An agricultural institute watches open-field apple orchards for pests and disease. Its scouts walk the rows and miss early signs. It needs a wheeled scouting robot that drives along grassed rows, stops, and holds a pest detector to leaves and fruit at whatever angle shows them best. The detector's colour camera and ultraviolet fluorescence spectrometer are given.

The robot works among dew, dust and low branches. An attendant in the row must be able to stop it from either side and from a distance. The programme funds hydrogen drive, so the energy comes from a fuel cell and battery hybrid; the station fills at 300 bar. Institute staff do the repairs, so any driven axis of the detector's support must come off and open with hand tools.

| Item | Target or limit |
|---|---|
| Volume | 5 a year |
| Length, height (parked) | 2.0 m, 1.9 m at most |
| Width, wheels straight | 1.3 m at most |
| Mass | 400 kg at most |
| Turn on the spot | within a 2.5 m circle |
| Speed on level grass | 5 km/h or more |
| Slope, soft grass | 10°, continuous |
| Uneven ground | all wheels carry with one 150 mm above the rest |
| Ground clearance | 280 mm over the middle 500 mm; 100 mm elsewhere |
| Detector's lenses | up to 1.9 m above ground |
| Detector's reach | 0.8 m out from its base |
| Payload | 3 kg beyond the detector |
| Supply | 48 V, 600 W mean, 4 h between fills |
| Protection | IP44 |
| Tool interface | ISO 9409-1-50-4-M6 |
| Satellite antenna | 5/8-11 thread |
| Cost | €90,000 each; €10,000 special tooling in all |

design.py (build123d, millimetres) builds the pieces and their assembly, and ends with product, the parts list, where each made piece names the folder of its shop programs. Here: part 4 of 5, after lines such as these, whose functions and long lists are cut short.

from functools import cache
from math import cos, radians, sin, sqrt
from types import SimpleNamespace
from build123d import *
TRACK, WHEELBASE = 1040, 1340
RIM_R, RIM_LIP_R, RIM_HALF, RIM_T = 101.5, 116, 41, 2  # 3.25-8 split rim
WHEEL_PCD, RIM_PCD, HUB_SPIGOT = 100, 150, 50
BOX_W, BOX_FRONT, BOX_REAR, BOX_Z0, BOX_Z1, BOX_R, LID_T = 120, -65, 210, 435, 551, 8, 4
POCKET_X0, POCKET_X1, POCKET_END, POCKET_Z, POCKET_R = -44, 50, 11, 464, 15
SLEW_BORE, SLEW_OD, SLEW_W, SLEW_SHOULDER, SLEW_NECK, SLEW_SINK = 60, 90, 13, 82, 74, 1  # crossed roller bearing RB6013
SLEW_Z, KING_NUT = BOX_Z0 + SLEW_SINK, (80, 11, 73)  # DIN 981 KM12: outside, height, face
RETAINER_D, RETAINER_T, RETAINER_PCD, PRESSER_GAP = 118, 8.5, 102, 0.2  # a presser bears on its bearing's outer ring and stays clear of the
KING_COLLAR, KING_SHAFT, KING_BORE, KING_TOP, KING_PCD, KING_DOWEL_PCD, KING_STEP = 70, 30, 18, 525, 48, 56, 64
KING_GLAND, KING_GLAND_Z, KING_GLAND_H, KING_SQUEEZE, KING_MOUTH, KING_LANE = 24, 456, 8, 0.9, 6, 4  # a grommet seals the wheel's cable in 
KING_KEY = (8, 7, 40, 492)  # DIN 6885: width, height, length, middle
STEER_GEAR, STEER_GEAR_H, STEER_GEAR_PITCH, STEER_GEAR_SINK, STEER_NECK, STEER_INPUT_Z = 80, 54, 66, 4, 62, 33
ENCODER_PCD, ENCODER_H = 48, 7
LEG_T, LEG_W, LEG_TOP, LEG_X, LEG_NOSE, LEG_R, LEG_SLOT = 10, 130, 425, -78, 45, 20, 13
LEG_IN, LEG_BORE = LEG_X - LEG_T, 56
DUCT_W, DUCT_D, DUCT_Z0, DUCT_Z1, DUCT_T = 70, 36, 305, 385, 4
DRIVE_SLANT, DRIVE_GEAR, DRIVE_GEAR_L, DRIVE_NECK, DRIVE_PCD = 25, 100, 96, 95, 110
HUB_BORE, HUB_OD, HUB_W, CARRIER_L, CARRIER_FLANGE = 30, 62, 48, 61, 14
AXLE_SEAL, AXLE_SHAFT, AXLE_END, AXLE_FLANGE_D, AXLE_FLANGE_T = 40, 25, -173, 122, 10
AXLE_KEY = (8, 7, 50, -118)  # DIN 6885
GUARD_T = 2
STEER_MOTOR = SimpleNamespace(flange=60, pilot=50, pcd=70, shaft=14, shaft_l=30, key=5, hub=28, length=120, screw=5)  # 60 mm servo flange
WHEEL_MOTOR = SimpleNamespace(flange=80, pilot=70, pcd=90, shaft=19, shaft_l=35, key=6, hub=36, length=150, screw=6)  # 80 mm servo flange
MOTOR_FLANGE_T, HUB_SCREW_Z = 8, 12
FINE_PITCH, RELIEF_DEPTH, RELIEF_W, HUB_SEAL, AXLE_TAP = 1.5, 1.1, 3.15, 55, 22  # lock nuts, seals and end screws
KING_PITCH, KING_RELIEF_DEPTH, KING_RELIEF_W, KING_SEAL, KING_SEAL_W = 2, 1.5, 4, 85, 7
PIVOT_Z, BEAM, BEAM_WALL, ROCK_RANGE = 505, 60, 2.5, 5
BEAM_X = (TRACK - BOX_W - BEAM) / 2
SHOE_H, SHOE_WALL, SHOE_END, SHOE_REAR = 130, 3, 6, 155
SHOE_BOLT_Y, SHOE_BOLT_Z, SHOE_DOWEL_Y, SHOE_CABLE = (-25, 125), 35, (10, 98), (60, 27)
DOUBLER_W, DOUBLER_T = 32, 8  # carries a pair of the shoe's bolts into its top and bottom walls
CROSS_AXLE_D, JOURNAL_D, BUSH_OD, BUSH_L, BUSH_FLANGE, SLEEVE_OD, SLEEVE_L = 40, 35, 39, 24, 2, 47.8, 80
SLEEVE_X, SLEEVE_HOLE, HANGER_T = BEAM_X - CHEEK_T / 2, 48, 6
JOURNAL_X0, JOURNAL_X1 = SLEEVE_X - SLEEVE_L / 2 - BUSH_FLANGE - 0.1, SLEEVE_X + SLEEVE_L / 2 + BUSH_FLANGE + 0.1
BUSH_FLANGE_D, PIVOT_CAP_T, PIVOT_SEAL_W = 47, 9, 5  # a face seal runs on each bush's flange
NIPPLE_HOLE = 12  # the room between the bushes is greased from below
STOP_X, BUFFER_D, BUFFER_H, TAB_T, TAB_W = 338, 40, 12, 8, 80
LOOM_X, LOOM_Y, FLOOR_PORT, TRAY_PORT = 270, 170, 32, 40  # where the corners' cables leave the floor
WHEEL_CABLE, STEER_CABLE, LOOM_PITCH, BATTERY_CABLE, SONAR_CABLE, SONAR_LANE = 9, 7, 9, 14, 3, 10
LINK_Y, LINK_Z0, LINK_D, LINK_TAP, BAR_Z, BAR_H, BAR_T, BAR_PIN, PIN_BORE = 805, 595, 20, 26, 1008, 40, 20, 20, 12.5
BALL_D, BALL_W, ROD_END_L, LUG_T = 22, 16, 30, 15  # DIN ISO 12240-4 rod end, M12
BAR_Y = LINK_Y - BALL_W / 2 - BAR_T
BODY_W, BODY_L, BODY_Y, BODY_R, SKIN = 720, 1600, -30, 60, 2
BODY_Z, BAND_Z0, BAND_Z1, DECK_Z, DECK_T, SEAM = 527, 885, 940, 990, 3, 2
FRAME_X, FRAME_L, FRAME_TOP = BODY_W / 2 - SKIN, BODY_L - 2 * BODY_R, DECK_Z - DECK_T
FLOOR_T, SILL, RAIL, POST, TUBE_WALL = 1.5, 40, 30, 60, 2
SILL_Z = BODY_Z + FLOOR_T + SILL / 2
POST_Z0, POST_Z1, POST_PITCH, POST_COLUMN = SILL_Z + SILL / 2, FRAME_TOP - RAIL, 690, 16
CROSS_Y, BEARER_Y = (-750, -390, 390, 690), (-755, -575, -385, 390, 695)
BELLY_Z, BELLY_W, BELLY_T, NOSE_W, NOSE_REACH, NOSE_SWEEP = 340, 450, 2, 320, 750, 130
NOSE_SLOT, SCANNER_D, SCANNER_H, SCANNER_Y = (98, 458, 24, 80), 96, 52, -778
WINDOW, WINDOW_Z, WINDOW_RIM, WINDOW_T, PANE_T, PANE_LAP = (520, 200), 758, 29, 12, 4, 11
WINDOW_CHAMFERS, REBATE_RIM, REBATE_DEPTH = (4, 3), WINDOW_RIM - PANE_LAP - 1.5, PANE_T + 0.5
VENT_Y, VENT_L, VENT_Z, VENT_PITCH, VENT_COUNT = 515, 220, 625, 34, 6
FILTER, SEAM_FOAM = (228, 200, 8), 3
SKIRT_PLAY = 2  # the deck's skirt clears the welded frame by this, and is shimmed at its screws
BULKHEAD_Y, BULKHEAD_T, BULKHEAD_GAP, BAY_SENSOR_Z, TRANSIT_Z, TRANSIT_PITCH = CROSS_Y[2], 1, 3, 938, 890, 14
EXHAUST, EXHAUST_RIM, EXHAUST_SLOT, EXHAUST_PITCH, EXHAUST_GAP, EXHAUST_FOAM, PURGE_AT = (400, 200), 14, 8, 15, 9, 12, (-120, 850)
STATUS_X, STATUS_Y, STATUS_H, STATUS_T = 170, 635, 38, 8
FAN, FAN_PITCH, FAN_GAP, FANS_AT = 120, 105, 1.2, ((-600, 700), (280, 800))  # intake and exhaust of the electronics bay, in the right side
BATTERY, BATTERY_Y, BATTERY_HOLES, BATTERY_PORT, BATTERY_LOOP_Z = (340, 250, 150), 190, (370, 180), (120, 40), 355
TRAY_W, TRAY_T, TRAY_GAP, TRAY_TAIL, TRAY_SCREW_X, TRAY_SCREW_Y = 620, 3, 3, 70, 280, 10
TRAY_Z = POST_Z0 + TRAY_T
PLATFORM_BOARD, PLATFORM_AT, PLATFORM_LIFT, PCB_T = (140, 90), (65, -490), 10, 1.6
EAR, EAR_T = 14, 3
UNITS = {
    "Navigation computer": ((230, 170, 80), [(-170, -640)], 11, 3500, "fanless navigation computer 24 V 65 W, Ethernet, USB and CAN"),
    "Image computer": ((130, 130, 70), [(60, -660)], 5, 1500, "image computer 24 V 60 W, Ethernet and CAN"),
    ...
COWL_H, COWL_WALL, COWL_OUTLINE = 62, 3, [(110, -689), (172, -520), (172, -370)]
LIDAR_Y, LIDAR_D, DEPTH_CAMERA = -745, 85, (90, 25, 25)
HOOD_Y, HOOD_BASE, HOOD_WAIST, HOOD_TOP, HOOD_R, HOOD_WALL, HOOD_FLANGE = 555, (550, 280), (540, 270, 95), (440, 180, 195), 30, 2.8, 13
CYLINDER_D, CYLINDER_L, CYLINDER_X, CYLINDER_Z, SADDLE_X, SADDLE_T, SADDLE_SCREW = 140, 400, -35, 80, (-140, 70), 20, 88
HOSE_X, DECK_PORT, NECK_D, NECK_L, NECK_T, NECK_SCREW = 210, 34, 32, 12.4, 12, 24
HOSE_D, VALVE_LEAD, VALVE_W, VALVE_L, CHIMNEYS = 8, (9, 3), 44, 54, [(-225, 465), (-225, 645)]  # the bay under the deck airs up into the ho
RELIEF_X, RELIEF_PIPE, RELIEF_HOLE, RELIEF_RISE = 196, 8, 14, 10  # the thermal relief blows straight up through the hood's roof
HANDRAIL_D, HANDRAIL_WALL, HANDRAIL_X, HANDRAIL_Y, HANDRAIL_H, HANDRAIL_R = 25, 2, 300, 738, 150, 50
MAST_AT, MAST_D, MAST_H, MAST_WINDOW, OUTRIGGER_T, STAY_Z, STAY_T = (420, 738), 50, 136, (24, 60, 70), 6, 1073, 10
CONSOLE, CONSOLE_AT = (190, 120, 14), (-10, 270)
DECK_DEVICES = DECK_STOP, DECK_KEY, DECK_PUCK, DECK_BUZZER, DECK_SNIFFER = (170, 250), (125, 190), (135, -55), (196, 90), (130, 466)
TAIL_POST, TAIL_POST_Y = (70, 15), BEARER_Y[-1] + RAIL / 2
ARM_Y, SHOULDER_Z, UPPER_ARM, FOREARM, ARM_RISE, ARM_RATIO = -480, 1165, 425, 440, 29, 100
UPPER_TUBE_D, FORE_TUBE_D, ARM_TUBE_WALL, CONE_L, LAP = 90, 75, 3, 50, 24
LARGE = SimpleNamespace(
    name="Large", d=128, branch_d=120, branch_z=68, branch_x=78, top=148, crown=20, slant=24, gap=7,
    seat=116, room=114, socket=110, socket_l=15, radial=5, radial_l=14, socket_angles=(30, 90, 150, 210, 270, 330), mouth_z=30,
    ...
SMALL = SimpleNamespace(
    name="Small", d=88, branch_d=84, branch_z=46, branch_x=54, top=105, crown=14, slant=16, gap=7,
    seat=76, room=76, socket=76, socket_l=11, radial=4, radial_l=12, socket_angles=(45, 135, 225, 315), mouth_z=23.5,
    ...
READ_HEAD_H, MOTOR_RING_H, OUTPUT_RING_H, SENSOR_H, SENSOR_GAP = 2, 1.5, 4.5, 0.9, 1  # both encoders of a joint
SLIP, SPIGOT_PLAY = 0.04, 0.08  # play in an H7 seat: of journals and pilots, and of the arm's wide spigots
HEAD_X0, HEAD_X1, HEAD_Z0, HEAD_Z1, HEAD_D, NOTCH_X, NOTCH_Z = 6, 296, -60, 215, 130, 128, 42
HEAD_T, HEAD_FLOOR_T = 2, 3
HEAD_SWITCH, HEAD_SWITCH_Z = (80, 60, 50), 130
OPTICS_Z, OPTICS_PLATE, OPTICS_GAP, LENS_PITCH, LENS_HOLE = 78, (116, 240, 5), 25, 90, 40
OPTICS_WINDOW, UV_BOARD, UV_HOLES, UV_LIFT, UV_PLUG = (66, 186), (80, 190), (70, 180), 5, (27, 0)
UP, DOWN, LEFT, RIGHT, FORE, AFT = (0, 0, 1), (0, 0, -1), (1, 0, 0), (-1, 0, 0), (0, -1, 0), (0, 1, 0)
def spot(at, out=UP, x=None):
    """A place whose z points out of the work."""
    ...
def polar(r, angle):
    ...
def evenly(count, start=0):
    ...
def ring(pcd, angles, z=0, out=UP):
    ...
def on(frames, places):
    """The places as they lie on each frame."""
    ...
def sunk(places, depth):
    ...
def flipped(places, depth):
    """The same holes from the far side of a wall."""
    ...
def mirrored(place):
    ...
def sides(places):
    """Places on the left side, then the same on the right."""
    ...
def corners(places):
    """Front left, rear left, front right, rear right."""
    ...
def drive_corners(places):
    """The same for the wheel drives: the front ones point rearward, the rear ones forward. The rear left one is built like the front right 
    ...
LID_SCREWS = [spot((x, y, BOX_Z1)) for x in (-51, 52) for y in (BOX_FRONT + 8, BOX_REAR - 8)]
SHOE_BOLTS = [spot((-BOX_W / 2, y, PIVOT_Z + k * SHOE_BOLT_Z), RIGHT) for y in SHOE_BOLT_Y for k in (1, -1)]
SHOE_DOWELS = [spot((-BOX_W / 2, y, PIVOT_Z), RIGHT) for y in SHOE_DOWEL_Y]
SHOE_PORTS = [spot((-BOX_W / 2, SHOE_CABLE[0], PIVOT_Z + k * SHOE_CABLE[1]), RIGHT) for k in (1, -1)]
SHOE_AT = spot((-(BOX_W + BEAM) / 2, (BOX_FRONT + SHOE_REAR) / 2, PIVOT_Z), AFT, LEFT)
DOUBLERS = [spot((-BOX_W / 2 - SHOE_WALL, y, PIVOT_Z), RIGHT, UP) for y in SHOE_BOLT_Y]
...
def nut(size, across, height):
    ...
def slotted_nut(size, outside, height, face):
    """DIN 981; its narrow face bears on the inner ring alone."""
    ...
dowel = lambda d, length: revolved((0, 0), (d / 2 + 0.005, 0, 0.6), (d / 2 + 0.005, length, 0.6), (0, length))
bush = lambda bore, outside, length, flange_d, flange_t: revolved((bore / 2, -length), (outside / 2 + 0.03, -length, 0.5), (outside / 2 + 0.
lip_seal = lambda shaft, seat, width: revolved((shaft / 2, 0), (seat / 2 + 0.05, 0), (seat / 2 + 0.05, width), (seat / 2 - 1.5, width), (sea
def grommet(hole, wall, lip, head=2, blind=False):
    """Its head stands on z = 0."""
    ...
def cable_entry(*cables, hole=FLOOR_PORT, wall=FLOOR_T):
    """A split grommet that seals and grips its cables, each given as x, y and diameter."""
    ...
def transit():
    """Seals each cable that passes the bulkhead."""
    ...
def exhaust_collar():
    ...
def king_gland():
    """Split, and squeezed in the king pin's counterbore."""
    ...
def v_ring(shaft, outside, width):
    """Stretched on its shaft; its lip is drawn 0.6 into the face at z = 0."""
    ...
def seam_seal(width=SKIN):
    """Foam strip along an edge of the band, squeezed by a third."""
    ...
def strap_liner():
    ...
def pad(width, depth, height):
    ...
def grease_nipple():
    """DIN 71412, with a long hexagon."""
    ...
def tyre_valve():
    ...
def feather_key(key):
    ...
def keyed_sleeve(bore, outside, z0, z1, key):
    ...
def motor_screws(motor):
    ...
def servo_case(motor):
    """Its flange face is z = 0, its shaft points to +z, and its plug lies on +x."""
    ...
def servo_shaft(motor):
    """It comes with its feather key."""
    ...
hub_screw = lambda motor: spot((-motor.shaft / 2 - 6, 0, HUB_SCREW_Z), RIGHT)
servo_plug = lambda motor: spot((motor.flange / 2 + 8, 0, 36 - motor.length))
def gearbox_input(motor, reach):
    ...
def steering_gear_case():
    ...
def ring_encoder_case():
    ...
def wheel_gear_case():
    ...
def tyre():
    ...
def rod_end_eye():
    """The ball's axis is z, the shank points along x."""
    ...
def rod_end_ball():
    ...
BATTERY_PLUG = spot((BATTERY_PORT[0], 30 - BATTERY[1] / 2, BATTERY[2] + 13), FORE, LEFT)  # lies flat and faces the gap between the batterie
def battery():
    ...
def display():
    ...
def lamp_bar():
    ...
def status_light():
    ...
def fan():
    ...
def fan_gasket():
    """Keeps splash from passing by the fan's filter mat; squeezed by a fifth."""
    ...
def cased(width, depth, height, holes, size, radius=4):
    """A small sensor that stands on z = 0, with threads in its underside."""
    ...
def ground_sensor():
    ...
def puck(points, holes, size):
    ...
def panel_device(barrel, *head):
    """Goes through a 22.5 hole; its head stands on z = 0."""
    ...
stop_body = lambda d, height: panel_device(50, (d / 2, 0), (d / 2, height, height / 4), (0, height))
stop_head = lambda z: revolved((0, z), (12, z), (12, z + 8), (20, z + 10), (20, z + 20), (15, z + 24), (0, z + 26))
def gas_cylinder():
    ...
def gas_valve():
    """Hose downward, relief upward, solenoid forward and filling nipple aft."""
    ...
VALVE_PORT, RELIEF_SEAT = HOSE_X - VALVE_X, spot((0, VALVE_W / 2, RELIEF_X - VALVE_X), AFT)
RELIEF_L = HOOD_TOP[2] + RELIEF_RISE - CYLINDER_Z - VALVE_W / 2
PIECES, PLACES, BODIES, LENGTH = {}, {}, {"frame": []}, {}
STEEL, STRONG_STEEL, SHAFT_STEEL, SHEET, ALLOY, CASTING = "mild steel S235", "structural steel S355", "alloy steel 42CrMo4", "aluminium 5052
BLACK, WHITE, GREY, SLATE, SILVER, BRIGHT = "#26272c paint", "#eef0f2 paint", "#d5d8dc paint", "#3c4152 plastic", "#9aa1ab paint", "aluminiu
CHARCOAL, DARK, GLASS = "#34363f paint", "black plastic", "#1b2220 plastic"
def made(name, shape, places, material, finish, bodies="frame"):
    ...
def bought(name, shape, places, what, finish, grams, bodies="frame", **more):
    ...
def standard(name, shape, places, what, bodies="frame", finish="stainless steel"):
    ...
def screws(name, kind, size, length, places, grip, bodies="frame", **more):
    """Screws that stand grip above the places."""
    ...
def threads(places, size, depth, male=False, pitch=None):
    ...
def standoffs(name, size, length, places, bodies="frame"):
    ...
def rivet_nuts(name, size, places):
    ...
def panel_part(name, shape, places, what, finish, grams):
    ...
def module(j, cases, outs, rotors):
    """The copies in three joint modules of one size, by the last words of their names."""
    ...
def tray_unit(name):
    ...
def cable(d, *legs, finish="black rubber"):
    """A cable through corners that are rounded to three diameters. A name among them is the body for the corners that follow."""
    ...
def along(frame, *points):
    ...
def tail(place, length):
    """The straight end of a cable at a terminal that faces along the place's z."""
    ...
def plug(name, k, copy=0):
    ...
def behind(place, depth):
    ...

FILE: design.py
def through(name, forward=False):
    """The way of one cable through the bulkhead's transit, from the electronics aft."""
    way = [(TRANSIT_X[name], BULKHEAD_Y + k * 50, TRANSIT_Z) for k in (-1, 1)]
    return way[::-1] if forward else way


def battery_cable(k):
    """It hangs in a loop between the batteries, so that its plug comes down with the battery until a hand reaches it."""
    start, port = PLACES["Battery"][k] * BATTERY_PLUG, BATTERY_PORTS[k].position
    (x, _, z), end = start.position, plug("Main fuse", 5 * (1 - k)).position
    return cable(BATTERY_CABLE, start.position, (x, port.Y, z), (x, port.Y, BATTERY_LOOP_Z), (port.X, port.Y, BATTERY_LOOP_Z), (port.X, port.Y, 700), (end.X, end.Y, 700), end, finish="red plastic")


def corner_cables(k, rocker, leg):
    """The wheel's and the steering's cable, from their drive through the rocker's beam.
    Between the shoe and the king pin's grommet the wheel's cable has no jacket: its loose cores take the steering's quarter turn."""
    end = -1 if k % 2 == 0 else 1
    turn = lambda *points: [Vector(x if k < 2 else -x, y, z) for x, y, z in points]
    local = lambda *points: turn(*[(TRACK / 2 + x, end * WHEELBASE / 2 + y, z) for x, y, z in points])
    port_y, port_z, inside = SHOE_CABLE[0], PIVOT_Z + SHOE_CABLE[1], BEAM_X - TRACK / 2

    def to_box(socket, shift, z):
        start, y = plug("Servo drive", socket, k).position, end * LOOM_Y + shift
        return [[start, (start.X, start.Y, z)], turn((LOOM_X, y, z), (LOOM_X, y, PIVOT_Z - 4)), rocker, turn((BEAM_X + 4, y, PIVOT_Z - 2), (BEAM_X + shift, end * 480, PIVOT_Z)),
                local((inside + shift, port_y - end * 125, PIVOT_Z + 4), (inside, port_y + shift, port_z + 2))]

    wheel_plug, steer_plug = drive_corners(DRIVE_AT * WHEEL_MOTOR_SEAT * servo_plug(WHEEL_MOTOR))[k], corners(STEER_GEAR_AT * STEER_MOTOR_SEAT * servo_plug(STEER_MOTOR))[k]
    slot_z, duct_x = LEG_TOP - LEG_T + WHEEL_CABLE / 2, LEG_IN - 20
    return [
        cable(WHEEL_CABLE, *to_box(3, -LOOM_PITCH / 2, 700), local((0, port_y - 2, 540), (0, -2, 541)), leg, local((KING_LANE, 0, KING_GLAND_Z + 6), (KING_LANE, 0, slot_z), (duct_x, 0, slot_z), (duct_x, 0, 284), (duct_x - 20, -end * 70, 292)), tail(wheel_plug, 50)[::-1]),
        cable(STEER_CABLE, *to_box(4, LOOM_PITCH / 2, 680), local((-8, port_y + 7, 534)), tail(steer_plug, 30)[::-1]),
        cable(3, rocker, local((18, 20, POCKET_Z + STEER_GEAR_H + ENCODER_H), (18, 20, 534), (18, 100, 534)), along(steer_plug, (0, 8 if k < 2 else -8, 20), (0, 8 if k < 2 else -8, 0)))]


def arm_cables(bodies):
    """One harness from board to board and on to the head, with a plug at each end of each length; the plugs' shells go on once it is threaded.
    Its cores lie loose, without a jacket, and leave each plug in a loop, so that they can wind up in the joint's tube. They are drawn as one cable."""
    modules = [(j, k) for j in (LARGE, SMALL) for k in range(3)]
    at = lambda n, *points: along(HOUSINGS[modules[n][0].name][modules[n][1]], *points)
    tube = lambda n: at(n, (0, 0, -12))

    def loop(n, socket, into_tube):
        """From the board's first or second socket, round to the module's axis, and into its tube or its branch."""
        j = modules[n][0]
        (x, y), (back, low, high, knee, side, waist) = j.plug, j.loop
        y, back, z = y * (1 - 2 * socket), back - 3.1 * j.harness, board_z(j) + PCB_T + j.harness
        way = [(back, 0, low), (2, 0, low)] if into_tube else [(back, 0, high), (knee, 0, high), (side, 0, waist), (side, 0, j.branch_z)]
        return at(n, (x, y, z), (back, y, z), *way)

    feed, (shoulder, upper, fore, wrist_1, wrist_2, head) = plug("Drive block", 6).position, bodies
    in_head = lambda *points: along(HEAD_AT, *points)
    chain = [
        cable(LARGE.harness, feed, (feed.X, feed.Y, 860), (0, ARM_Y, 860), tube(0), shoulder, loop(0, 0, True)[::-1]),
        cable(LARGE.harness, shoulder, loop(0, 1, False), tube(1), upper, loop(1, 0, True)[::-1]),
        cable(LARGE.harness, upper, loop(1, 1, False), loop(2, 0, False)[::-1]),
        cable(SMALL.harness, upper, loop(2, 1, True), fore, tube(2), along(ELBOW_AT, (0, 0, LARGE.branch_z)), loop(3, 0, False)[::-1]),
        cable(SMALL.harness, fore, loop(3, 1, True), wrist_1, tube(3), loop(4, 0, False)[::-1]),
        cable(SMALL.harness, wrist_1, loop(4, 1, True), wrist_2, tube(4), loop(5, 0, False)[::-1]),
        cable(SMALL.harness, wrist_2, loop(5, 1, True), head, tube(5), in_head((ADAPTER_PORT, 0, 0), (ADAPTER_PORT, 0, HEAD_SWITCH_Z - HEAD_SWITCH[0] / 2)))]
    for n, (j, _) in enumerate(modules):
        body, z, (x, y), out = [shoulder, upper, upper, fore, wrist_1, wrist_2][n], board_z(j), j.sensor_plug, max(j.lead[0], j.brake_d / 2 + 2)
        brake, read_head = polar(j.brake_d / 2 - 1, 210), polar(j.bearing[0] / 2 + 10.5, 150)
        chain += [cable(3, body, at(n, (2 * j.lead[0] - out, 0, j.stator_z[1]), (out, 0, j.lid_end - 1), (out, 0, z - 12), (j.motor_plug, 0, z)), finish="red plastic"),
                  cable(1.5, body, at(n, (*brake, brake_top(j)), (x, -y, z)), finish="red plastic"),
                  cable(1.5, body, at(n, (*read_head, brake_top(j) + READ_HEAD_H), (x, y, z)), finish="grey plastic")]
    optics, outlet = lambda *points: along(HEAD_AT * OPTICS_AT, *points), lambda z, reach: tail(HEAD_AT * HEAD_SWITCH_AT * Pos(z, 0, HEAD_SWITCH[2]), reach)
    return chain + [cable(5, head, outlet(15, 30), optics((0, LENS_PITCH / 2, -110), (0, LENS_PITCH / 2, -65)), finish="blue plastic"),
                    cable(5, head, outlet(-15, 30), optics((0, -15, -170), (0, -15, -125)), finish="blue plastic"),
                    cable(3, head, optics((32, 45, -45), (UV_PORT[0], 45, -45), (*UV_PORT, -45), (*UV_PORT, 18), (*UV_PLUG, 18), (*UV_PLUG, UV_LIFT + PCB_T)))]


if __name__ == "__main__":
    ROCKERS, LINKS = ["left rocker", "right rocker"], ["left link", "right link"]
    CORNERS = ["front left", "rear left", "front right", "rear right"]
    LEGS, WHEELS, STEER_ROTORS, WHEEL_ROTORS = ([f"{c} {what}" for c in CORNERS] for what in ("leg", "wheel", "steering rotor", "wheel rotor"))
    AXES, ARM = ["base", "shoulder", "elbow", "wrist 1", "wrist 2", "wrist 3"], ["turret", "upper arm", "forearm", "wrist link 1", "wrist link 2", "head"]
    ROTORS, CASES = [f"{a} rotor" for a in AXES], [ARM[0], ARM[1], ARM[1], *ARM[2:5]]
    large = module(LARGE, CASES[:3], ["frame", ARM[0], ARM[2]], ROTORS[:3])
    small = module(SMALL, CASES[3:], ARM[3:], ROTORS[3:])

    lift = lambda z: Pos(0, 0, z)
    across = lambda ys, z: [spot((0, y, z), LEFT, UP) for y in ys]
    steer_gears, steer_motors, wheel_motors = corners(STEER_GEAR_AT), corners(STEER_GEAR_AT * STEER_MOTOR_SEAT), drive_corners(DRIVE_AT * WHEEL_MOTOR_SEAT)
    hubs = lambda places: corners(on(WHEEL_AT, places))
    shoe_ends = lambda inner: sides([spot((BEAM_X, k * WHEELBASE / 2 + (BOX_FRONT if (k > 0) == inner else SHOE_REAR - SHOE_END), PIVOT_Z), AFT, LEFT) for k in (-1, 1)])
    sleeve_ends = sides([PIVOT_AT * lift(SLEEVE_X + SLEEVE_L / 2), PIVOT_AT * spot((0, 0, SLEEVE_X - SLEEVE_L / 2), DOWN)])
    balls = sides([spot((BEAM_X, LINK_Y, LINK_Z0), LEFT, UP), spot((BEAM_X, LINK_Y, BAR_Z), AFT, DOWN)])
    front, rear = ENDS
    window, lamp, exhaust, hood = front * WINDOW_AT, front * LAMP_AT, behind(rear * EXHAUST_AT, SKIN), deck(0, HOOD_Y)
    status = [front * STATUS_AT, front * mirrored(STATUS_AT) * Rot(180, 0, 0), rear * STATUS_AT, rear * mirrored(STATUS_AT) * Rot(180, 0, 0)]
    stops, deck_stop, band_cameras = on(ENDS, STOP_BUTTONS), deck(*DECK_STOP), on(ENDS, BAND_CAMERA)
    saddles = [spot((x, HOOD_Y, DECK_Z), LEFT, AFT) for x in SADDLE_X]
    cylinder = spot((CYLINDER_X, HOOD_Y, DECK_Z + CYLINDER_Z), LEFT, AFT)
    valve, mast = cylinder * lift(CYLINDER_L / 2 + NECK_L), deck(*MAST_AT) * lift(OUTRIGGER_T)
    stay, optics, flange_face = Pos(*MAST_AT, STAY_Z), HEAD_AT * OPTICS_AT, HEAD_AT * FLANGE_FACE
    head_plate, head_room = lambda y: HEAD_AT * spot((0, y, 0), FORE, LEFT), HEAD_D - 2 * HEAD_T

    upper_tube, fore_tube = UPPER_ENDS[0] * lift(CONE_L), ROOT_AT * lift(CONE_L)
    steering_gear, wheel_gear = "right-angle planetary gearbox 100:1, 80 frame, hollow output", "right-angle planetary gearbox 40:1, 100 frame, hollow output"
    steering_motor, wheel_motor = "servo motor 48 V 300 W, 0.95 N m, with encoder and brake", "servo motor 48 V 600 W, 1.9 N m, with encoder and brake"
    slewing, hub_bearing = "crossed roller bearing RB6013, 60 x 90 x 13", "double-row tapered roller bearing 30 x 62 x 48"
    stop, encoder, rod_end = "emergency stop button 24 V, two break contacts", "absolute ring encoder 24 V 1 W, bore 30", "rod end M12 with ball"
    lidar, entry, floor_top = "3D lidar 24 V 18 W, 85 x 73", "split sealing grommet with cable grip, for a 32 hole", lift(BODY_Z + FLOOR_T)
    sniffing, flanks = "hydrogen sensor 24 V 1 W with two break contacts", COWL_FLANK_SCREWS + SNOUT_FLANK_SCREWS
    ears = [p for name in UNITS for p in unit_screws(name)]
    motor_threads = lambda seat, motor: threads(flipped(on(seat, motor_screws(motor)), 0), motor.screw, 14)
    under = lambda places, size: threads(flipped(places, 0), size, 2 * size)

    assembly = Compound(children=[
        # Welded frame and belly
        *made("Floor", make_floor(), FLOOR_AT, STEEL, BLACK),  # Floor
        *made("Sill", make_sill(), sides(SILL_AT), STEEL, BLACK),  # Sill
        *made("Cross tube", make_cross_tube(), across(CROSS_Y, SILL_Z), STEEL, BLACK),  # Cross tube
        *made("Post", make_post(), sides([Pos(0, y, 0) * POST_AT for y in POST_YS]), STEEL, BLACK),  # Post
        *made("Top rail", make_top_rail(), sides(RAIL_AT), STEEL, BLACK),  # Top rail
        *made("Deck bearer", make_deck_bearer(), across(BEARER_Y, FRAME_TOP - RAIL / 2), STEEL, BLACK),  # Deck bearer
        *made("Bulkhead", make_bulkhead(), BULKHEAD_AT, "steel DC01", BLACK),  # Bulkhead
        *made("Rail block", make_rail_block(), sides(spot((HANDRAIL_X, TAIL_POST_Y, FRAME_TOP - RAIL / 2), AFT, UP)), STEEL, BLACK),  # Rail block
        *made("Arm plate", make_arm_plate(), FOOT_AT, STEEL, BLACK),  # Arm plate
        *made("Tail post", make_tail_post(), spot(TAIL_PIN_AT.position, AFT, UP), STEEL, BLACK),  # Tail post
        *made("Cross axle", make_cross_axle(), PIVOT_AT, STRONG_STEEL, BLACK),  # Cross axle
        *made("Axle hanger", make_axle_hanger(), [spot((k * (FRAME_X - 10), 0, PIVOT_Z), LEFT, AFT) for k in (1, -1)], STEEL, BLACK),  # Axle hanger
        *made("Belly", make_belly(), BELLY_AT, STEEL, CHARCOAL),  # Belly
        *made("Nose plate", make_nose_plate(), front * Pos(0, -NOSE_REACH, BELLY_Z), STEEL, CHARCOAL),  # Nose plate
        *made("Tail plate", make_tail_plate(), rear * Pos(0, -NOSE_REACH, BELLY_Z), STEEL, CHARCOAL),  # Tail plate
        *bought("Loom grommet", cable_entry((0, -LOOM_PITCH / 2, WHEEL_CABLE), (0, LOOM_PITCH / 2, STEER_CABLE)), on(floor_top, LOOM_PORTS), entry, "black rubber", 14, material="rubber EPDM"),  # Loom grommet
        *bought("Front battery grommet", cable_entry((0, 0, BATTERY_CABLE), (SONAR_LANE, 0, SONAR_CABLE)), floor_top * BATTERY_PORTS[0], entry, "black rubber", 13, material="rubber EPDM"),  # Front battery grommet
        *bought("Rear battery grommet", cable_entry((0, 0, BATTERY_CABLE)), floor_top * BATTERY_PORTS[1], entry, "black rubber", 13, material="rubber EPDM"),  # Rear battery grommet
        *bought("Cable transit", transit(), TRANSIT_AT, "split sealing transit for ten cables", "black rubber", 55, material="rubber EPDM"),  # Cable transit
        *panel_part("Bay sensor", panel_device(16, (14, 0), (14, 70, 3), (0, 70)), BAY_SENSOR, sniffing, "stainless steel", 90),  # Bay sensor
        *rivet_nuts("Post nut", 4, sunk(on(ENDS, WING_SCREWS + BAND_SCREWS + sides(STATUS_SCREWS[0])) + on(CENTRE, sides(POST_SCREWS)), SKIN)),  # Post nut
        *rivet_nuts("Sill nut", 4, sunk(on(CENTRE, sides(SILL_SCREWS)), SKIN)),  # Sill nut
        *rivet_nuts("Rail nut", 4, sunk(on(ENDS, SKIRT_SCREWS), SKIN)),  # Rail nut
        *rivet_nuts("Tray nut", 4, sunk([p for name in TRAYS for p in tray_screws(name)], TRAY_T)),  # Tray nut
        *rivet_nuts("Sensor nut", 4, on(SONAR_AT, SONAR_SCREWS)),  # Sensor nut
        *rivet_nuts("Hatch nut", 6, on(BATTERIES, HATCH_SCREWS)),  # Hatch nut
        # Rockers
        *made("Rocker beam", make_rocker_beam(), sides(BEAM_AT), STRONG_STEEL, BLACK, ROCKERS),  # Rocker beam
        *made("Shoe", make_shoe(), corners(SHOE_AT), STRONG_STEEL, BLACK, ROCKERS),  # Shoe
        *made("Shoe doubler", make_shoe_doubler(), corners(DOUBLERS), STRONG_STEEL, BLACK, ROCKERS),  # Shoe doubler
        *made("Shoe neck", make_shoe_neck(), shoe_ends(True), STRONG_STEEL, BLACK, ROCKERS),  # Shoe neck
        *made("Shoe cap", make_shoe_cap(), shoe_ends(False), STRONG_STEEL, BLACK, ROCKERS),  # Shoe cap
        *made("Pivot cheek", make_pivot_cheek(), sides(PIVOT_AT * lift(BEAM_X - BEAM / 2)), STEEL, BLACK, ROCKERS),  # Pivot cheek
        *made("Pivot sleeve", make_pivot_sleeve(), sides(PIVOT_AT * lift(SLEEVE_X)), STRONG_STEEL, BLACK, ROCKERS),  # Pivot sleeve
        *made("Stop tab", make_stop_tab(), BUFFERS, STRONG_STEEL, BLACK, ROCKERS),  # Stop tab
        *bought("Buffer", revolved((3.2, 0), (BUFFER_D / 2, 0), (BUFFER_D / 2, BUFFER_H), (6, BUFFER_H), (6, 3), (3.2, 3)), BUFFERS, "rubber buffer 40 x 12 with steel washer inside", "black rubber", 20, ROCKERS, material="rubber NR"),  # Buffer
        *bought("Beam grommet", grommet(25, BEAM_WALL, 2.5), BEAM_PORTS, "rubber grommet for a 25 hole", "black rubber", 3, ROCKERS, material="rubber EPDM"),  # Beam grommet
        *screws("Buffer screw", "ISO7380", 6, 10, BUFFERS, 3, ROCKERS),  # Buffer screw
        *made("Link lug", make_link_lug(), sides(spot((BEAM_X - BALL_W / 2, LINK_Y, LINK_Z0), LEFT, UP)), STEEL, BLACK, ROCKERS),  # Link lug
        *bought("Pivot bush", bush(JOURNAL_D + SLIP, BUSH_OD, BUSH_L, BUSH_FLANGE_D, BUSH_FLANGE), sleeve_ends, "flanged bronze bush 35 x 39 x 26 with grease pockets", "bronze", 58, ROCKERS, material="phosphor bronze"),  # Pivot bush
        *bought("Pivot seal", v_ring(CROSS_AXLE_D, BUSH_FLANGE_D, PIVOT_SEAL_W), flipped(sunk(sleeve_ends, -BUSH_FLANGE), 0), "V-ring seal 40 NBR, slim", "black rubber", 3, material="rubber NBR"),  # Pivot seal
        *bought("Grease nipple", grease_nipple(), sides(NIPPLE_AT), "grease nipple M6 x 1, long", "zinc steel", 5, ROCKERS, threads=threads(Location(), 6, 4, True)),  # Grease nipple
        *bought("Beam plug", grommet(NIPPLE_HOLE, BEAM_WALL, 2, 1, blind=True), sides(NIPPLE_PLUG), "rubber blanking plug for a 12 hole", "black rubber", 1, ROCKERS, material="rubber EPDM"),  # Beam plug
        *made("Pivot cap", make_pivot_cap(), sides(PIVOT_AT * lift(JOURNAL_X1)), "stainless steel 303", "stainless steel"),  # Pivot cap
        *screws("Pivot screw", "ISO10642", 10, 25, sides(PIVOT_AT * lift(JOURNAL_X1)), PIVOT_CAP_T),  # Pivot screw
        # Differential
        *made("Differential pin", make_differential_pin(), TAIL_PIN_AT, "stainless steel 303", "stainless steel"),  # Differential pin
        *made("Differential bar", make_differential_bar(), spot((0, BAR_Y, BAR_Z), AFT, LEFT), ALLOY, WHITE, "differential bar"),  # Differential bar
        *bought("Bar bush", bush(BAR_PIN + SLIP, BAR_PIN + 3, 9.5, 30, 1.5), [spot((0, BAR_Y, BAR_Z), FORE), spot((0, BAR_Y + BAR_T, BAR_Z), AFT)], "flanged bush 20 x 23 x 11, PTFE lined", "bronze", 10, "differential bar", material="phosphor bronze"),  # Bar bush
        *bought("Bar washer", collar(13, 30, 0, 3), TAIL_PIN_AT * lift(PIN_L), "washer 13 x 30 x 3", "stainless steel", 13),  # Bar washer
        *screws("Bar screw", "ISO4762", 12, 90, TAIL_PIN_AT * lift(PIN_L), 3),  # Bar screw
        *made("Link rod", make_link_rod(), sides(Pos(BEAM_X, LINK_Y, LINK_Z0 + ROD_END_L)), ALLOY, SILVER, LINKS),  # Link rod
        *bought("Rod end", rod_end_eye(), balls, rod_end, "blackened steel", 65, LINKS, threads=threads(spot((ROD_END_L - 12, 0, 0), RIGHT), 12, 34, True)),  # Rod end
        *bought("Link nut", nut(12, 18, 6), on(balls, spot((ROD_END_L, 0, 0), RIGHT)), "thin nut M12", "stainless steel", 9, LINKS, threads=threads(lift(6), 12, 6)),  # Link nut
        *bought("Rod end ball", rod_end_ball(), balls, rod_end, "steel", 20, [ROCKERS[0], "differential bar", ROCKERS[1], "differential bar"]),  # Rod end ball
        *screws("Link screw", "ISO4762", 12, 30, balls, BALL_W / 2, [ROCKERS[0], "differential bar", ROCKERS[1], "differential bar"]),  # Link screw
        # Steering
        *made("Left corner housing", make_left_corner_housing(), corners(lift(BOX_Z0))[:2], ALLOY, BLACK, ROCKERS[0]),  # Left corner housing
        *made("Right corner housing", make_right_corner_housing(), [Pos(c.position) for c in corners(lift(BOX_Z0))[2:]], ALLOY, BLACK, ROCKERS[1]),  # Right corner housing
        *made("Corner lid", make_corner_lid(), corners(LID_AT), SHEET, BLACK, ROCKERS),  # Corner lid
        *screws("Lid screw", "ISO7380", 4, 12, corners(LID_SCREWS), LID_T, ROCKERS),  # Lid screw
        *screws("Shoe bolt", "ISO4762", 10, 25, corners(SHOE_BOLTS), SHOE_WALL + DOUBLER_T, ROCKERS),  # Shoe bolt
        *bought("Shoe plug", grommet(20, SHOE_WALL, 2, 1.5, blind=True), corners(sunk(SHOE_BOLTS, -BEAM)), "rubber blanking plug for a 20 hole", "black rubber", 3, ROCKERS, material="rubber EPDM"),  # Shoe plug
        *standard("Shoe dowel", dowel(8, 20), corners(sunk(SHOE_DOWELS, 14)), "ISO2338 8x20", ROCKERS),  # Shoe dowel
        *bought("Cable bush", bush(22, 24.9, 18.5, 28, 1.5), corners(flipped(SHOE_PORTS[0], BOX_W / 2 + POCKET_X0)), "nylon cable bush for a 25 hole", DARK, 3, ROCKERS, material="PA6"),  # Cable bush
        *bought("Drain plug", screw("ISO4017", 10, 10), corners(DRAIN), "drain and breather plug M10 with labyrinth, IP66", "brass", 11, ROCKERS, threads=threads(Location(), 10, 10, True)),  # Drain plug
        *bought("Slewing outer ring", collar(75.2, SLEW_OD - 0.01, 0, SLEW_W), corners(lift(SLEW_Z)), slewing, "steel", 165, ROCKERS),  # Slewing outer ring
        *bought("Slewing inner ring", collar(SLEW_BORE, 75, 0, SLEW_W), corners(lift(SLEW_Z)), slewing, "steel", 135, LEGS),  # Slewing inner ring
        *made("Bearing retainer", make_bearing_retainer(), corners(spot((0, 0, BOX_Z0), DOWN, LEFT)), ALLOY, BLACK, ROCKERS),  # Bearing retainer
        *screws("Retainer screw", "ISO10642", 5, 20, corners(RETAINER_SCREWS), RETAINER_T, ROCKERS),  # Retainer screw
        *bought("King pin seal", lip_seal(KING_COLLAR, KING_SEAL, KING_SEAL_W), corners(lift(BOX_Z0 - RETAINER_T + 0.5)), "shaft seal 70 x 85 x 7 NBR", "black rubber", 18, ROCKERS, material="rubber NBR"),  # King pin seal
        *made("King pin", make_king_pin(), corners(KING_AT), SHAFT_STEEL, "blackened steel", LEGS),  # King pin
        *bought("King pin nut", slotted_nut(SLEW_BORE, *KING_NUT), corners(lift(SLEW_Z + SLEW_W)), "lock nut KM12, M60 x 2", "steel", 160, LEGS, threads=threads(lift(KING_NUT[1]), SLEW_BORE, KING_NUT[1], pitch=KING_PITCH)),  # King pin nut
        *bought("King pin grommet", king_gland(), corners(spot((0, 0, KING_GLAND_Z), UP, LEFT)), "split sealing insert 24 x 8 for a 9 cable", "black rubber", 4, LEGS, material="rubber EPDM"),  # King pin grommet
        *bought("King pin key", feather_key(KING_KEY), corners(key_seat(KING_KEY, KING_SHAFT)), "feather key DIN 6885 8 x 7 x 40", "steel", 17, LEGS),  # King pin key
        *bought("Steering gear case", steering_gear_case(), steer_gears, steering_gear, BRIGHT, 1300, ROCKERS, threads=motor_threads(STEER_MOTOR_SEAT, STEER_MOTOR) + threads(ENCODER_SCREWS, 3, 7)),  # Steering gear case
        *bought("Steering gear output", keyed_sleeve(KING_SHAFT, 43, -2.5, STEER_GEAR_H, KING_KEY), corners(lift(POCKET_Z)), steering_gear, "steel", 320, LEGS),  # Steering gear output
        *bought("Steering gear input", gearbox_input(STEER_MOTOR, STEER_NECK - 21.8), steer_motors, steering_gear, "steel", 130, STEER_ROTORS, threads=threads(hub_screw(STEER_MOTOR), 5, 6)),  # Steering gear input
        *screws("Steering hub screw", "ISO4026", 5, 6, on(steer_motors, hub_screw(STEER_MOTOR)), 0, STEER_ROTORS),  # Steering hub screw
        *screws("Steering gear screw", "ISO4762", 5, 60, on(steer_gears, STEER_GEAR_SCREWS), STEER_GEAR_H - STEER_GEAR_SINK, ROCKERS),  # Steering gear screw
        *bought("Steering motor", servo_case(STEER_MOTOR), steer_motors, steering_motor, "black paint", 1100, ROCKERS),  # Steering motor
        *bought("Steering motor shaft", servo_shaft(STEER_MOTOR), steer_motors, steering_motor, "steel", 150, STEER_ROTORS),  # Steering motor shaft
        *screws("Steering motor screw", "ISO4762", 5, 20, flipped(on(steer_motors, motor_screws(STEER_MOTOR)), 0), MOTOR_FLANGE_T, ROCKERS),  # Steering motor screw
        *bought("Steering encoder", ring_encoder_case(), on(steer_gears, lift(STEER_GEAR_H)), encoder, DARK, 40, ROCKERS),  # Steering encoder
        *bought("Steering encoder ring", collar(KING_SHAFT + 0.02, 38, 0.5, ENCODER_H - 1), on(steer_gears, lift(STEER_GEAR_H)), encoder, "steel", 20, LEGS),  # Steering encoder ring
        *screws("Encoder screw", "ISO4762", 3, 12, on(steer_gears, ENCODER_SCREWS), ENCODER_H, ROCKERS),  # Encoder screw
        # Legs and wheels
        *made("Leg", make_leg(), corners(LEG_AT), STRONG_STEEL, BLACK, LEGS),  # Leg
        *made("Leg duct", make_leg_duct(), corners(Pos(LEG_IN, 0, DUCT_Z0)), STEEL, BLACK, LEGS),  # Leg duct
        *made("Slot guard", make_slot_guard(), corners(LEG_AT), STEEL, BLACK, LEGS),  # Slot guard
        *screws("Leg screw", "ISO10642", 8, 25, corners(KING_SCREWS), LEG_T, LEGS, finish="zinc steel"),  # Leg screw
        *standard("Leg dowel", dowel(6, 16), corners(sunk(KING_DOWELS, 8)), "ISO2338 6x16", LEGS),  # Leg dowel
        *made("Hub carrier", make_hub_carrier(), hubs(lift(LEG_X)), ALLOY, BLACK, LEGS),  # Hub carrier
        *screws("Carrier screw", "ISO10642", 6, 25, hubs(CARRIER_SCREWS), 0, LEGS),  # Carrier screw
        *bought("Hub outer ring", collar(47.2, HUB_OD, 0, HUB_W), hubs(lift(LEG_X)), hub_bearing, "steel", 350, LEGS),  # Hub outer ring
        *bought("Hub inner ring", collar(HUB_BORE, 47, 0, HUB_W), hubs(lift(LEG_X)), hub_bearing, "steel", 300, WHEELS),  # Hub inner ring
        *bought("Hub seal", lip_seal(AXLE_SEAL, HUB_SEAL, 7), hubs(spot((0, 0, LEG_X + CARRIER_L - 1), DOWN)), "double-lip shaft seal 40 x 55 x 7 NBR", "black rubber", 12, LEGS, material="rubber NBR"),  # Hub seal
        *made("Wheel axle", make_wheel_axle(), hubs(Location()), SHAFT_STEEL, "zinc steel", WHEELS),  # Wheel axle
        *bought("Axle nut", slotted_nut(30, 45, 7, 38), hubs(spot((0, 0, LEG_X), DOWN)), "lock nut KM6, M30 x 1.5", "steel", 40, WHEELS, threads=threads(lift(7), 30, 7, pitch=FINE_PITCH)),  # Axle nut
        *bought("Axle key", feather_key(AXLE_KEY), hubs(key_seat(AXLE_KEY, AXLE_SHAFT)), "feather key DIN 6885 8 x 7 x 50", "steel", 21, WHEELS),  # Axle key
        *bought("Wheel gear case", wheel_gear_case(), drive_corners(DRIVE_AT), wheel_gear, BLACK, 2600, LEGS, threads=motor_threads(WHEEL_MOTOR_SEAT, WHEEL_MOTOR)),  # Wheel gear case
        *bought("Wheel gear output", keyed_sleeve(AXLE_SHAFT, 45, AXLE_END - 2, AXLE_THREAD[0], AXLE_KEY), hubs(Location()), wheel_gear, "steel", 750, WHEELS),  # Wheel gear output
        *bought("Axle washer", collar(8.4, 40, 0, 3), hubs(spot((0, 0, AXLE_END - 2), DOWN)), "washer 8.4 x 40 x 3", "steel", 28, WHEELS),  # Axle washer
        *screws("Axle screw", "ISO7380", 8, 25, hubs(spot((0, 0, AXLE_END - 2), DOWN)), 3, WHEELS),  # Axle screw
        *bought("Wheel gear input", gearbox_input(WHEEL_MOTOR, DRIVE_NECK - 23.5), wheel_motors, wheel_gear, "steel", 400, WHEEL_ROTORS, threads=threads(hub_screw(WHEEL_MOTOR), 5, 6)),  # Wheel gear input
        *screws("Wheel hub screw", "ISO4026", 5, 6, on(wheel_motors, hub_screw(WHEEL_MOTOR)), 0, WHEEL_ROTORS),  # Wheel hub screw
        *bought("Wheel motor", servo_case(WHEEL_MOTOR), wheel_motors, wheel_motor, BRIGHT, 2400, LEGS),  # Wheel motor
        *bought("Wheel motor shaft", servo_shaft(WHEEL_MOTOR), wheel_motors, wheel_motor, "steel", 360, WHEEL_ROTORS),  # Wheel motor shaft
        *screws("Wheel motor screw", "ISO4762", 6, 20, flipped(on(wheel_motors, motor_screws(WHEEL_MOTOR)), 0), MOTOR_FLANGE_T, LEGS),  # Wheel motor screw
        *made("Left drive guard", make_left_drive_guard(), drive_corners(GUARD_AT)[::3], SHEET, BLACK, LEGS[::3]),  # Left drive guard
        *made("Right drive guard", make_right_drive_guard(), drive_corners(GUARD_AT)[1:3], SHEET, BLACK, LEGS[1:3]),  # Right drive guard
        *screws("Drive bolt", "ISO4762", 8, 120, drive_corners(on(DRIVE_AT, DRIVE_BOLTS)), GUARD_T, LEGS),  # Drive bolt
        *made("Rim half", make_rim_half(), hubs([Location(), Rot(180, 0, 0)]), "steel DC01", "#c4c9cf paint", WHEELS),  # Rim half
        *bought("Tyre", tyre(), hubs(Location()), "pneumatic tyre 4.80/4.00-8 with tube", "#2c2a2b rubber", 2300, WHEELS, material="rubber NR"),  # Tyre
        *bought("Tyre valve", tyre_valve(), hubs(VALVE_AT), "tyre valve with rubber stem and cap", "black rubber", 6, WHEELS, material="rubber EPDM"),  # Tyre valve
        *screws("Rim bolt", "ISO4017", 8, 16, hubs(ring(RIM_PCD, evenly(4, 45))), RIM_T, WHEELS),  # Rim bolt
        *standard("Rim nut", nut(8, 13, 6.8), hubs(ring(RIM_PCD, evenly(4, 45), -RIM_T, DOWN)), "ISO4032 M8", WHEELS),  # Rim nut
        *screws("Wheel bolt", "ISO4017", 10, 16, hubs(ring(WHEEL_PCD, evenly(4))), RIM_T, WHEELS),  # Wheel bolt
        # Supply and electronics
        *bought("Battery", battery(), [BATTERIES[0] * Rot(0, 0, 180), BATTERIES[1]], "sealed LiFePO4 battery 51.2 V 20 Ah, 60 A and 120 A for 10 s, with protection and thermistor", "#24262b plastic", 11000),  # Battery
        *made("Battery hatch", make_battery_hatch(), BATTERIES, STEEL, CHARCOAL),  # Battery hatch
        *screws("Hatch screw", "ISO7380", 6, 16, on(BATTERIES, HATCH_SCREWS), BELLY_T),  # Hatch screw
        *screws("Battery screw", "ISO7380", 6, 12, flipped(on(BATTERIES, BATTERY_SCREWS), 0), BELLY_T),  # Battery screw
        *standard("Battery nut", nut(6, 10, 5.2), sunk(on(BATTERIES, BATTERY_SCREWS), -EAR_T), "ISO4032 M6"),  # Battery nut
        *made("Front tray", make_front_tray(), tray_at("Front tray"), SHEET, BRIGHT),  # Front tray
        *made("Middle tray", make_middle_tray(), tray_at("Middle tray"), SHEET, BRIGHT),  # Middle tray
        *bought("Tray grommet", grommet(TRAY_PORT, TRAY_T, 4), on(lift(TRAY_Z), LOOM_PORTS + BATTERY_PORTS), "rubber grommet for a 40 hole", "black rubber", 6, material="rubber EPDM"),  # Tray grommet
        *made("Rear tray", make_rear_tray(), tray_at("Rear tray"), SHEET, BRIGHT),  # Rear tray
        *screws("Tray screw", "ISO4762", 4, 12, [p for name in TRAYS for p in tray_screws(name)], 0),  # Tray screw
        *tray_unit("Navigation computer"),  # Navigation computer
        *tray_unit("Image computer"),  # Image computer
        *tray_unit("Satellite receiver"),  # Satellite receiver
        *tray_unit("Router"),  # Router
        *tray_unit("Inertial sensor"),  # Inertial sensor
        *tray_unit("Auxiliary block"),  # Auxiliary block
        *tray_unit("Servo drive"),  # Servo drive
        *tray_unit("Auxiliary converter"),  # Auxiliary converter
        *tray_unit("Distribution block"),  # Distribution block
        *tray_unit("Contactor"),  # Contactor
        *tray_unit("Main fuse"),  # Main fuse
        *tray_unit("Safety relay"),  # Safety relay
        *tray_unit("Radio stop"),  # Radio stop
        *tray_unit("Charge converter"),  # Charge converter
        *tray_unit("Fuel cell"),  # Fuel cell
        *tray_unit("Drive block"),  # Drive block
        *tray_unit("Precharge relay"),  # Precharge relay
        *tray_unit("Brake chopper"),  # Brake chopper
        *screws("Unit screw", "ISO4762", 4, 12, ears, EAR_T),  # Unit screw
        *rivet_nuts("Unit nut", 4, ears),  # Unit nut
        *standoffs("Platform post", 3, PLATFORM_LIFT, PLATFORM_POSTS),  # Platform post
        *made("Platform board", make_platform_board(), Pos(*PLATFORM_AT, TRAY_Z + PLATFORM_LIFT), "FR4", "green plastic"),  # Platform board
        *screws("Platform screw", "ISO4762", 3, 6, PLATFORM_POSTS, PLATFORM_LIFT + PCB_T),  # Platform screw
        *bought("Ground scanner", puck([(0, 0), (SCANNER_D / 2, 0), (SCANNER_D / 2, 16), (SCANNER_D / 2 - 6, SCANNER_H, 8), (0, SCANNER_H)], flipped(on(Rot(0, 180, 0), SCANNER_SCREWS), 0), 4), SCANNER_AT * Rot(0, 180, 0), "2D safety laser scanner 24 V 4 W with two field outputs", GLASS, 300, threads=threads(on(Rot(0, 180, 0), SCANNER_SCREWS), 4, 8)),  # Ground scanner
        *screws("Scanner screw", "ISO4762", 4, 8, on(SCANNER_AT, SCANNER_SCREWS), FLOOR_T),  # Scanner screw
        *bought("Ground sensor", ground_sensor(), SONAR_AT, "ultrasonic ground sensor 24 V 1 W", DARK, 60),  # Ground sensor
        *screws("Sensor screw", "ISO7380", 4, 30, on(SONAR_AT, SONAR_SCREWS), SONAR_H),  # Sensor screw
        # Panels
        *made("Front panel", make_front_panel(), front * END_AT * lift(BODY_Z), SHEET, WHITE),  # Front panel
        *made("Rear panel", make_rear_panel(), rear * END_AT * lift(BODY_Z), SHEET, WHITE),  # Rear panel
        *bought("Exhaust collar", exhaust_collar(), exhaust, "EPDM foam frame 14 x 12, self-adhesive", "black rubber", 35, material="foam"),  # Exhaust collar
        *bought("Exhaust mat", pad(*EXHAUST, FILTER[2]), exhaust, "washable coarse foam filter mat", "black rubber", 20, material="foam"),  # Exhaust mat
        *panel_part("Purge outlet", revolved((3, -16), (11, -16, 1), (11, 0), (14, 0), (14, 8, 2), (3, 8)), rear * PURGE_OUTLET, "bulkhead hose fitting M22 with sintered flame arrester", "stainless steel", 70),  # Purge outlet
        *made("Side panel", make_side_panel(), CENTRE * SIDE_AT, SHEET, WHITE),  # Side panel
        *made("Right side panel", make_right_side_panel(), RIGHT_SIDE_AT, SHEET, WHITE),  # Right side panel
        *bought("Bulkhead seal", pad(10, POST_Z1 - POST_Z0, 1.5 * BULKHEAD_GAP), sides(spot((FRAME_X, BULKHEAD_Y, BULKHEAD_AT.position.Z), RIGHT, AFT)), "EPDM foam edge seal 10 x 4.5", "black rubber", 3, material="foam"),  # Bulkhead seal
        *made("Band", make_band(), on(ENDS, END_AT * lift(BAND_Z0)), SHEET, CHARCOAL),  # Band
        *rivet_nuts("Band nut", 4, on(ENDS, sides(STATUS_SCREWS[1]))),  # Band nut
        *bought("Seam seal", seam_seal(), on(ENDS, END_AT * lift(BAND_Z0 - SEAM / 2)), "self-adhesive EPDM foam strip 2 x 3", "black rubber", 3, material="foam"),  # Seam seal
        *bought("Skirt seal", seam_seal(SKIN + SKIRT_PLAY), on(ENDS, END_AT * lift(BAND_Z1 + SEAM_FOAM / 2)), "EPDM foam edge seal 4 x 3 with a stiff back", "black rubber", 6, material="foam"),  # Skirt seal
        *bought("Vent filter", pad(*FILTER), sides(spot((FRAME_X, VENT_Y, VENT_Z + (VENT_COUNT - 1) * VENT_PITCH / 2), RIGHT, AFT)), "washable foam filter mat", "black rubber", 12, material="foam"),  # Vent filter
        *screws("Wing screw", "ISO7380", 4, 12, on(ENDS, WING_SCREWS), 0),  # Wing screw
        *screws("Side screw", "ISO7380", 4, 12, on(CENTRE, sides(SIDE_SCREWS)), 0),  # Side screw
        *screws("Band screw", "ISO7380", 4, 12, on(ENDS, BAND_SCREWS), 0),  # Band screw

        *made("Window bezel", make_window_bezel(), window, ALLOY, "#363c52 paint"),  # Window bezel
        *made("Window pane", make_window_pane(), window * lift(REBATE_DEPTH - PANE_T), "PC", GLASS),  # Window pane
        *bought("Display", display(), window * lift(-SKIN), "bar display 16 inch, 24 V 12 W", DARK, 1100),  # Display
        *screws("Display screw", "ISO4762", 4, 10, on(window, DISPLAY_SCREWS), SKIN + 2),  # Display screw
        *screws("Bezel screw", "ISO4762", 4, 8, on(window, WINDOW_SCREWS), SKIN),  # Bezel screw
        *made("Lamp bezel", make_lamp_bezel(), lamp, ALLOY, BLACK),  # Lamp bezel
        *bought("Lamp bar", lamp_bar(), lamp * lift(-SKIN), "LED light bar 24 V 40 W, finned metal case", "chrome", 800),  # Lamp bar
        *screws("Lamp screw", "ISO4762", 4, 10, on(lamp, LAMP_SCREWS), SKIN + 2),  # Lamp screw
        *made("Status lamp", make_status_lamp(), status, "PA12", "#262c44 plastic"),  # Status lamp
        *bought("Status light", status_light(), status, "flexible LED strip 24 V 2 W, green", "#27d69a plastic", 18),  # Status light
        *screws("Status screw", "ISO7380", 4, 20, on(ENDS, sides(STATUS_SCREWS)), STATUS_T),  # Status screw
        *panel_part("Stop button", stop_body(40, 8), stops, stop, "#c98a22 plastic", 50),  # Stop button
        *bought("Stop mushroom", stop_head(8), stops, stop, "#b3182c plastic", 15),  # Stop mushroom
        *panel_part("Band camera", panel_device(40, (13, 0), (13, 3, 1), (6, 3), (5, 1), (0, 2)), band_cameras, "panel camera USB 5 V 1 W", DARK, 40),  # Band camera
        *bought("Fan", fan(), sunk(FANS, SKIN + FAN_GAP), "fan 120 x 25, 24 V 4 W, with filter mat", DARK, 180, threads=threads(FAN_SCREWS, 4, 25)),  # Fan
        *bought("Fan gasket", fan_gasket(), sunk(FANS, SKIN + FAN_GAP), "silicone gasket for a 120 fan, 1.5 thick", "black rubber", 8, material="silicone"),  # Fan gasket
        *screws("Fan screw", "ISO7380", 4, 12, on(FANS, FAN_SCREWS), 0),  # Fan screw
        *panel_part("Main switch", panel_device(50, (30, 0), (30, 10, 2), (18, 10), (16, 22, 2), (0, 22)), MAIN_SWITCH, "battery main switch 48 V 200 A", "#b3182c plastic", 200),  # Main switch
        *panel_part("Charge socket", panel_device(35, (17, 0), (17, 14, 1), (12, 14), (12, 4), (0, 4)), CHARGE_SOCKET, "touch-proof charging socket 58 V 20 A", DARK, 60),  # Charge socket
        # Deck
        *made("Deck", make_deck(), DECK_AT, SHEET, WHITE),  # Deck
        *made("Deck skirt", make_deck_skirt(), on(ENDS, END_AT * lift(BAND_Z1 + SEAM)), SHEET, WHITE),  # Deck skirt
        *bought("Skirt shim", collar(4.3, 14, 0, SKIRT_PLAY), sunk(on(ENDS, SKIRT_SCREWS), SKIN), "self-adhesive nylon shim washer 4.3 x 14, 0.5 to 3 thick to suit", DARK, 0.3, material="PA6"),  # Skirt shim
        *screws("Skirt screw", "ISO7380", 4, 16, on(ENDS, SKIRT_SCREWS), SKIRT_PLAY),  # Skirt screw
        *rivet_nuts("Hood nut", 4, on(deck(0, HOOD_Y), HOOD_SCREWS)),  # Hood nut
        *rivet_nuts("Deck nut", 5, CYLINDER_SCREWS + on(NECK_AT, NECK_SCREWS) + OUTRIGGER_SCREWS),  # Deck nut
        *bought("Deck grommet", grommet(DECK_PORT, DECK_T, 3, 12), DECK_PORTS, "rubber grommet with a raised collar, for a 34 hole", "black rubber", 10, material="rubber EPDM"),  # Deck grommet
        *bought("Hose grommet", cable_entry((0, 0, HOSE_D), (0, -VALVE_LEAD[0], VALVE_LEAD[1]), hole=DECK_PORT, wall=DECK_T), HOSE_PORT, "split sealing grommet with hose grip, for a 34 hole", "black rubber", 16, material="rubber EPDM"),  # Hose grommet
        *panel_part("Deck stop button", stop_body(70, 36), deck_stop, stop + ", raised", DARK, 120),  # Deck stop button
        *bought("Deck stop mushroom", stop_head(36), deck_stop, stop + ", raised", "#c8281e plastic", 15),  # Deck stop mushroom
        *panel_part("Key switch", panel_device(45, (15, 0), (15, 22, 2), (9, 22), (9, 36, 2), (0, 36)), deck(*DECK_KEY), "key switch 24 V 3 A", "chrome", 60),  # Key switch
        *panel_part("Radio antenna", panel_device(16, (28, 0), (28, 12, 5), (0, 13)), deck(*DECK_PUCK), "LTE, Wi-Fi and 868 MHz puck antenna", DARK, 80),  # Radio antenna
        *panel_part("Buzzer", panel_device(40, (18, 0), (18, 12, 3), (0, 12)), deck(*DECK_BUZZER), "panel buzzer 24 V 0.5 W", DARK, 25),  # Buzzer
        *bought("Panel nut", nut(22, 27, 5), flipped(stops + band_cameras + [MAIN_SWITCH, CHARGE_SOCKET, rear * PURGE_OUTLET], SKIN) + flipped(BAY_SENSOR, BULKHEAD_T) + flipped([deck(*p) for p in DECK_DEVICES], DECK_T), "panel nut M22 x 1.5", DARK, 3, threads=threads(lift(5), 22, 5, pitch=1.5)),  # Panel nut
        *bought("Console", cased(*CONSOLE, CONSOLE_SCREWS, 4, 8), deck(*CONSOLE_AT), "touch panel 7 inch, 24 V 5 W", GLASS, 450, threads=under(CONSOLE_SCREWS, 4)),  # Console
        *made("Cowl", make_cowl(), COWL_AT, "PETG", "#eef0f2 plastic"),  # Cowl
        *made("Sensor nose", make_sensor_nose(), SNOUT_AT, "ASA", "#eef0f2 plastic"),  # Sensor nose
        *standard("Cover insert", collar(4, 5, -8, 0), flipped(COWL_SCREWS + SNOUT_SCREWS, 0), "INSERT M4x8"),  # Cover insert
        *standard("Flank insert", collar(4, 5, -8, 0), flanks, "INSERT M4x8"),  # Flank insert
        *screws("Flank screw", "ISO7380", 4, 8, flanks, 0, finish="blackened steel"),  # Flank screw
        *screws("Deck screw", "ISO4762", 4, 10, flipped(COWL_SCREWS + SNOUT_SCREWS + on(deck(*CONSOLE_AT), CONSOLE_SCREWS), 0), DECK_T),  # Deck screw
        *bought("Depth camera", cased(*DEPTH_CAMERA, ring(45, (0, 180)), 3, 10), CAMERA_AT * lift(-DEPTH_CAMERA[2] - 0.2), "stereo depth camera USB 5 V 3 W", GLASS, 75, threads=under(ring(45, (0, 180)), 3)),  # Depth camera
        *screws("Camera screw", "ISO4017", 3, 10, on(CAMERA_AT, ring(45, (0, 180), -DEPTH_CAMERA[2] - 0.2, DOWN)), 6),  # Camera screw
        *bought("Lidar base", puck([(0, 0), (LIDAR_D / 2, 0), (LIDAR_D / 2, 20, 2), (0, 20)], LIDAR_SCREWS, 4), LIDAR_AT, lidar, BRIGHT, 170, threads=under(LIDAR_SCREWS, 4)),  # Lidar base
        *bought("Lidar window", revolved((0, 20), (38, 20), (38, 48), (0, 48)), LIDAR_AT, lidar, "#101014 plastic", 200),  # Lidar window
        *bought("Lidar cooler", revolved((0, 48), (41, 48), (41, 58), (37, 58), (37, 62), (41, 62), (41, 73, 4), (0, 73)), LIDAR_AT, lidar, BRIGHT, 80),  # Lidar cooler
        *screws("Lidar screw", "ISO4762", 4, 10, flipped(on(LIDAR_AT, LIDAR_SCREWS), 0), COWL_WALL),  # Lidar screw
        *made("Cylinder saddle", make_cylinder_saddle(), saddles, "acetal (POM)", DARK),  # Cylinder saddle
        *made("Neck saddle", make_neck_saddle(), spot(NECK_AT.position, LEFT, AFT), "acetal (POM)", DARK),  # Neck saddle
        *screws("Neck screw", "ISO4762", 5, 80, on(NECK_AT, NECK_SCREWS), SADDLE_H),  # Neck screw
        *bought("Hydrogen cylinder", gas_cylinder(), cylinder, "composite hydrogen cylinder 4.3 l, 300 bar", "#b3281e paint", 3000, threads=threads(lift(CYLINDER_L / 2 + NECK_L), 18, 20, pitch=1.5)),  # Hydrogen cylinder
        *bought("Hydrogen valve", gas_valve(), valve, "cylinder valve with filling port, thermal relief, regulator 0.5 bar and shut-off solenoid 24 V 5 W", "stainless steel", 450, threads=threads(Location(), 18, 16, True, 1.5)),  # Hydrogen valve
        *bought("Relief pipe", collar(RELIEF_PIPE - 2, RELIEF_PIPE, 0, RELIEF_L), valve * RELIEF_SEAT, "stainless 316 vent pipe 8 x 1 with compression ferrule", "stainless steel", 18, material="stainless steel 316"),  # Relief pipe
        *bought("Relief cap", revolved((0, 0), (RELIEF_PIPE / 2 - 0.1, 0), (RELIEF_PIPE / 2 - 0.1, -6), (RELIEF_PIPE / 2 + 1, -6), (RELIEF_PIPE / 2 + 1, 1, 0.5), (0, 1)), hood * RELIEF_PORT * lift(RELIEF_RISE), "blow-off rain cap for an 8 pipe", "#eef0f2 rubber", 0.3, material="silicone"),  # Relief cap
        *made("Cylinder strap", make_cylinder_strap(), on(saddles, Pos(0, CYLINDER_Z)), "stainless steel 304", "stainless steel"),  # Cylinder strap
        *bought("Strap liner", strap_liner(), on(saddles, Pos(0, CYLINDER_Z)), "EPDM strip 20 x 3", "black rubber", 16, material="rubber EPDM"),  # Strap liner
        *screws("Saddle screw", "ISO4762", 5, 80, CYLINDER_SCREWS, SADDLE_H + BAND_T),  # Saddle screw
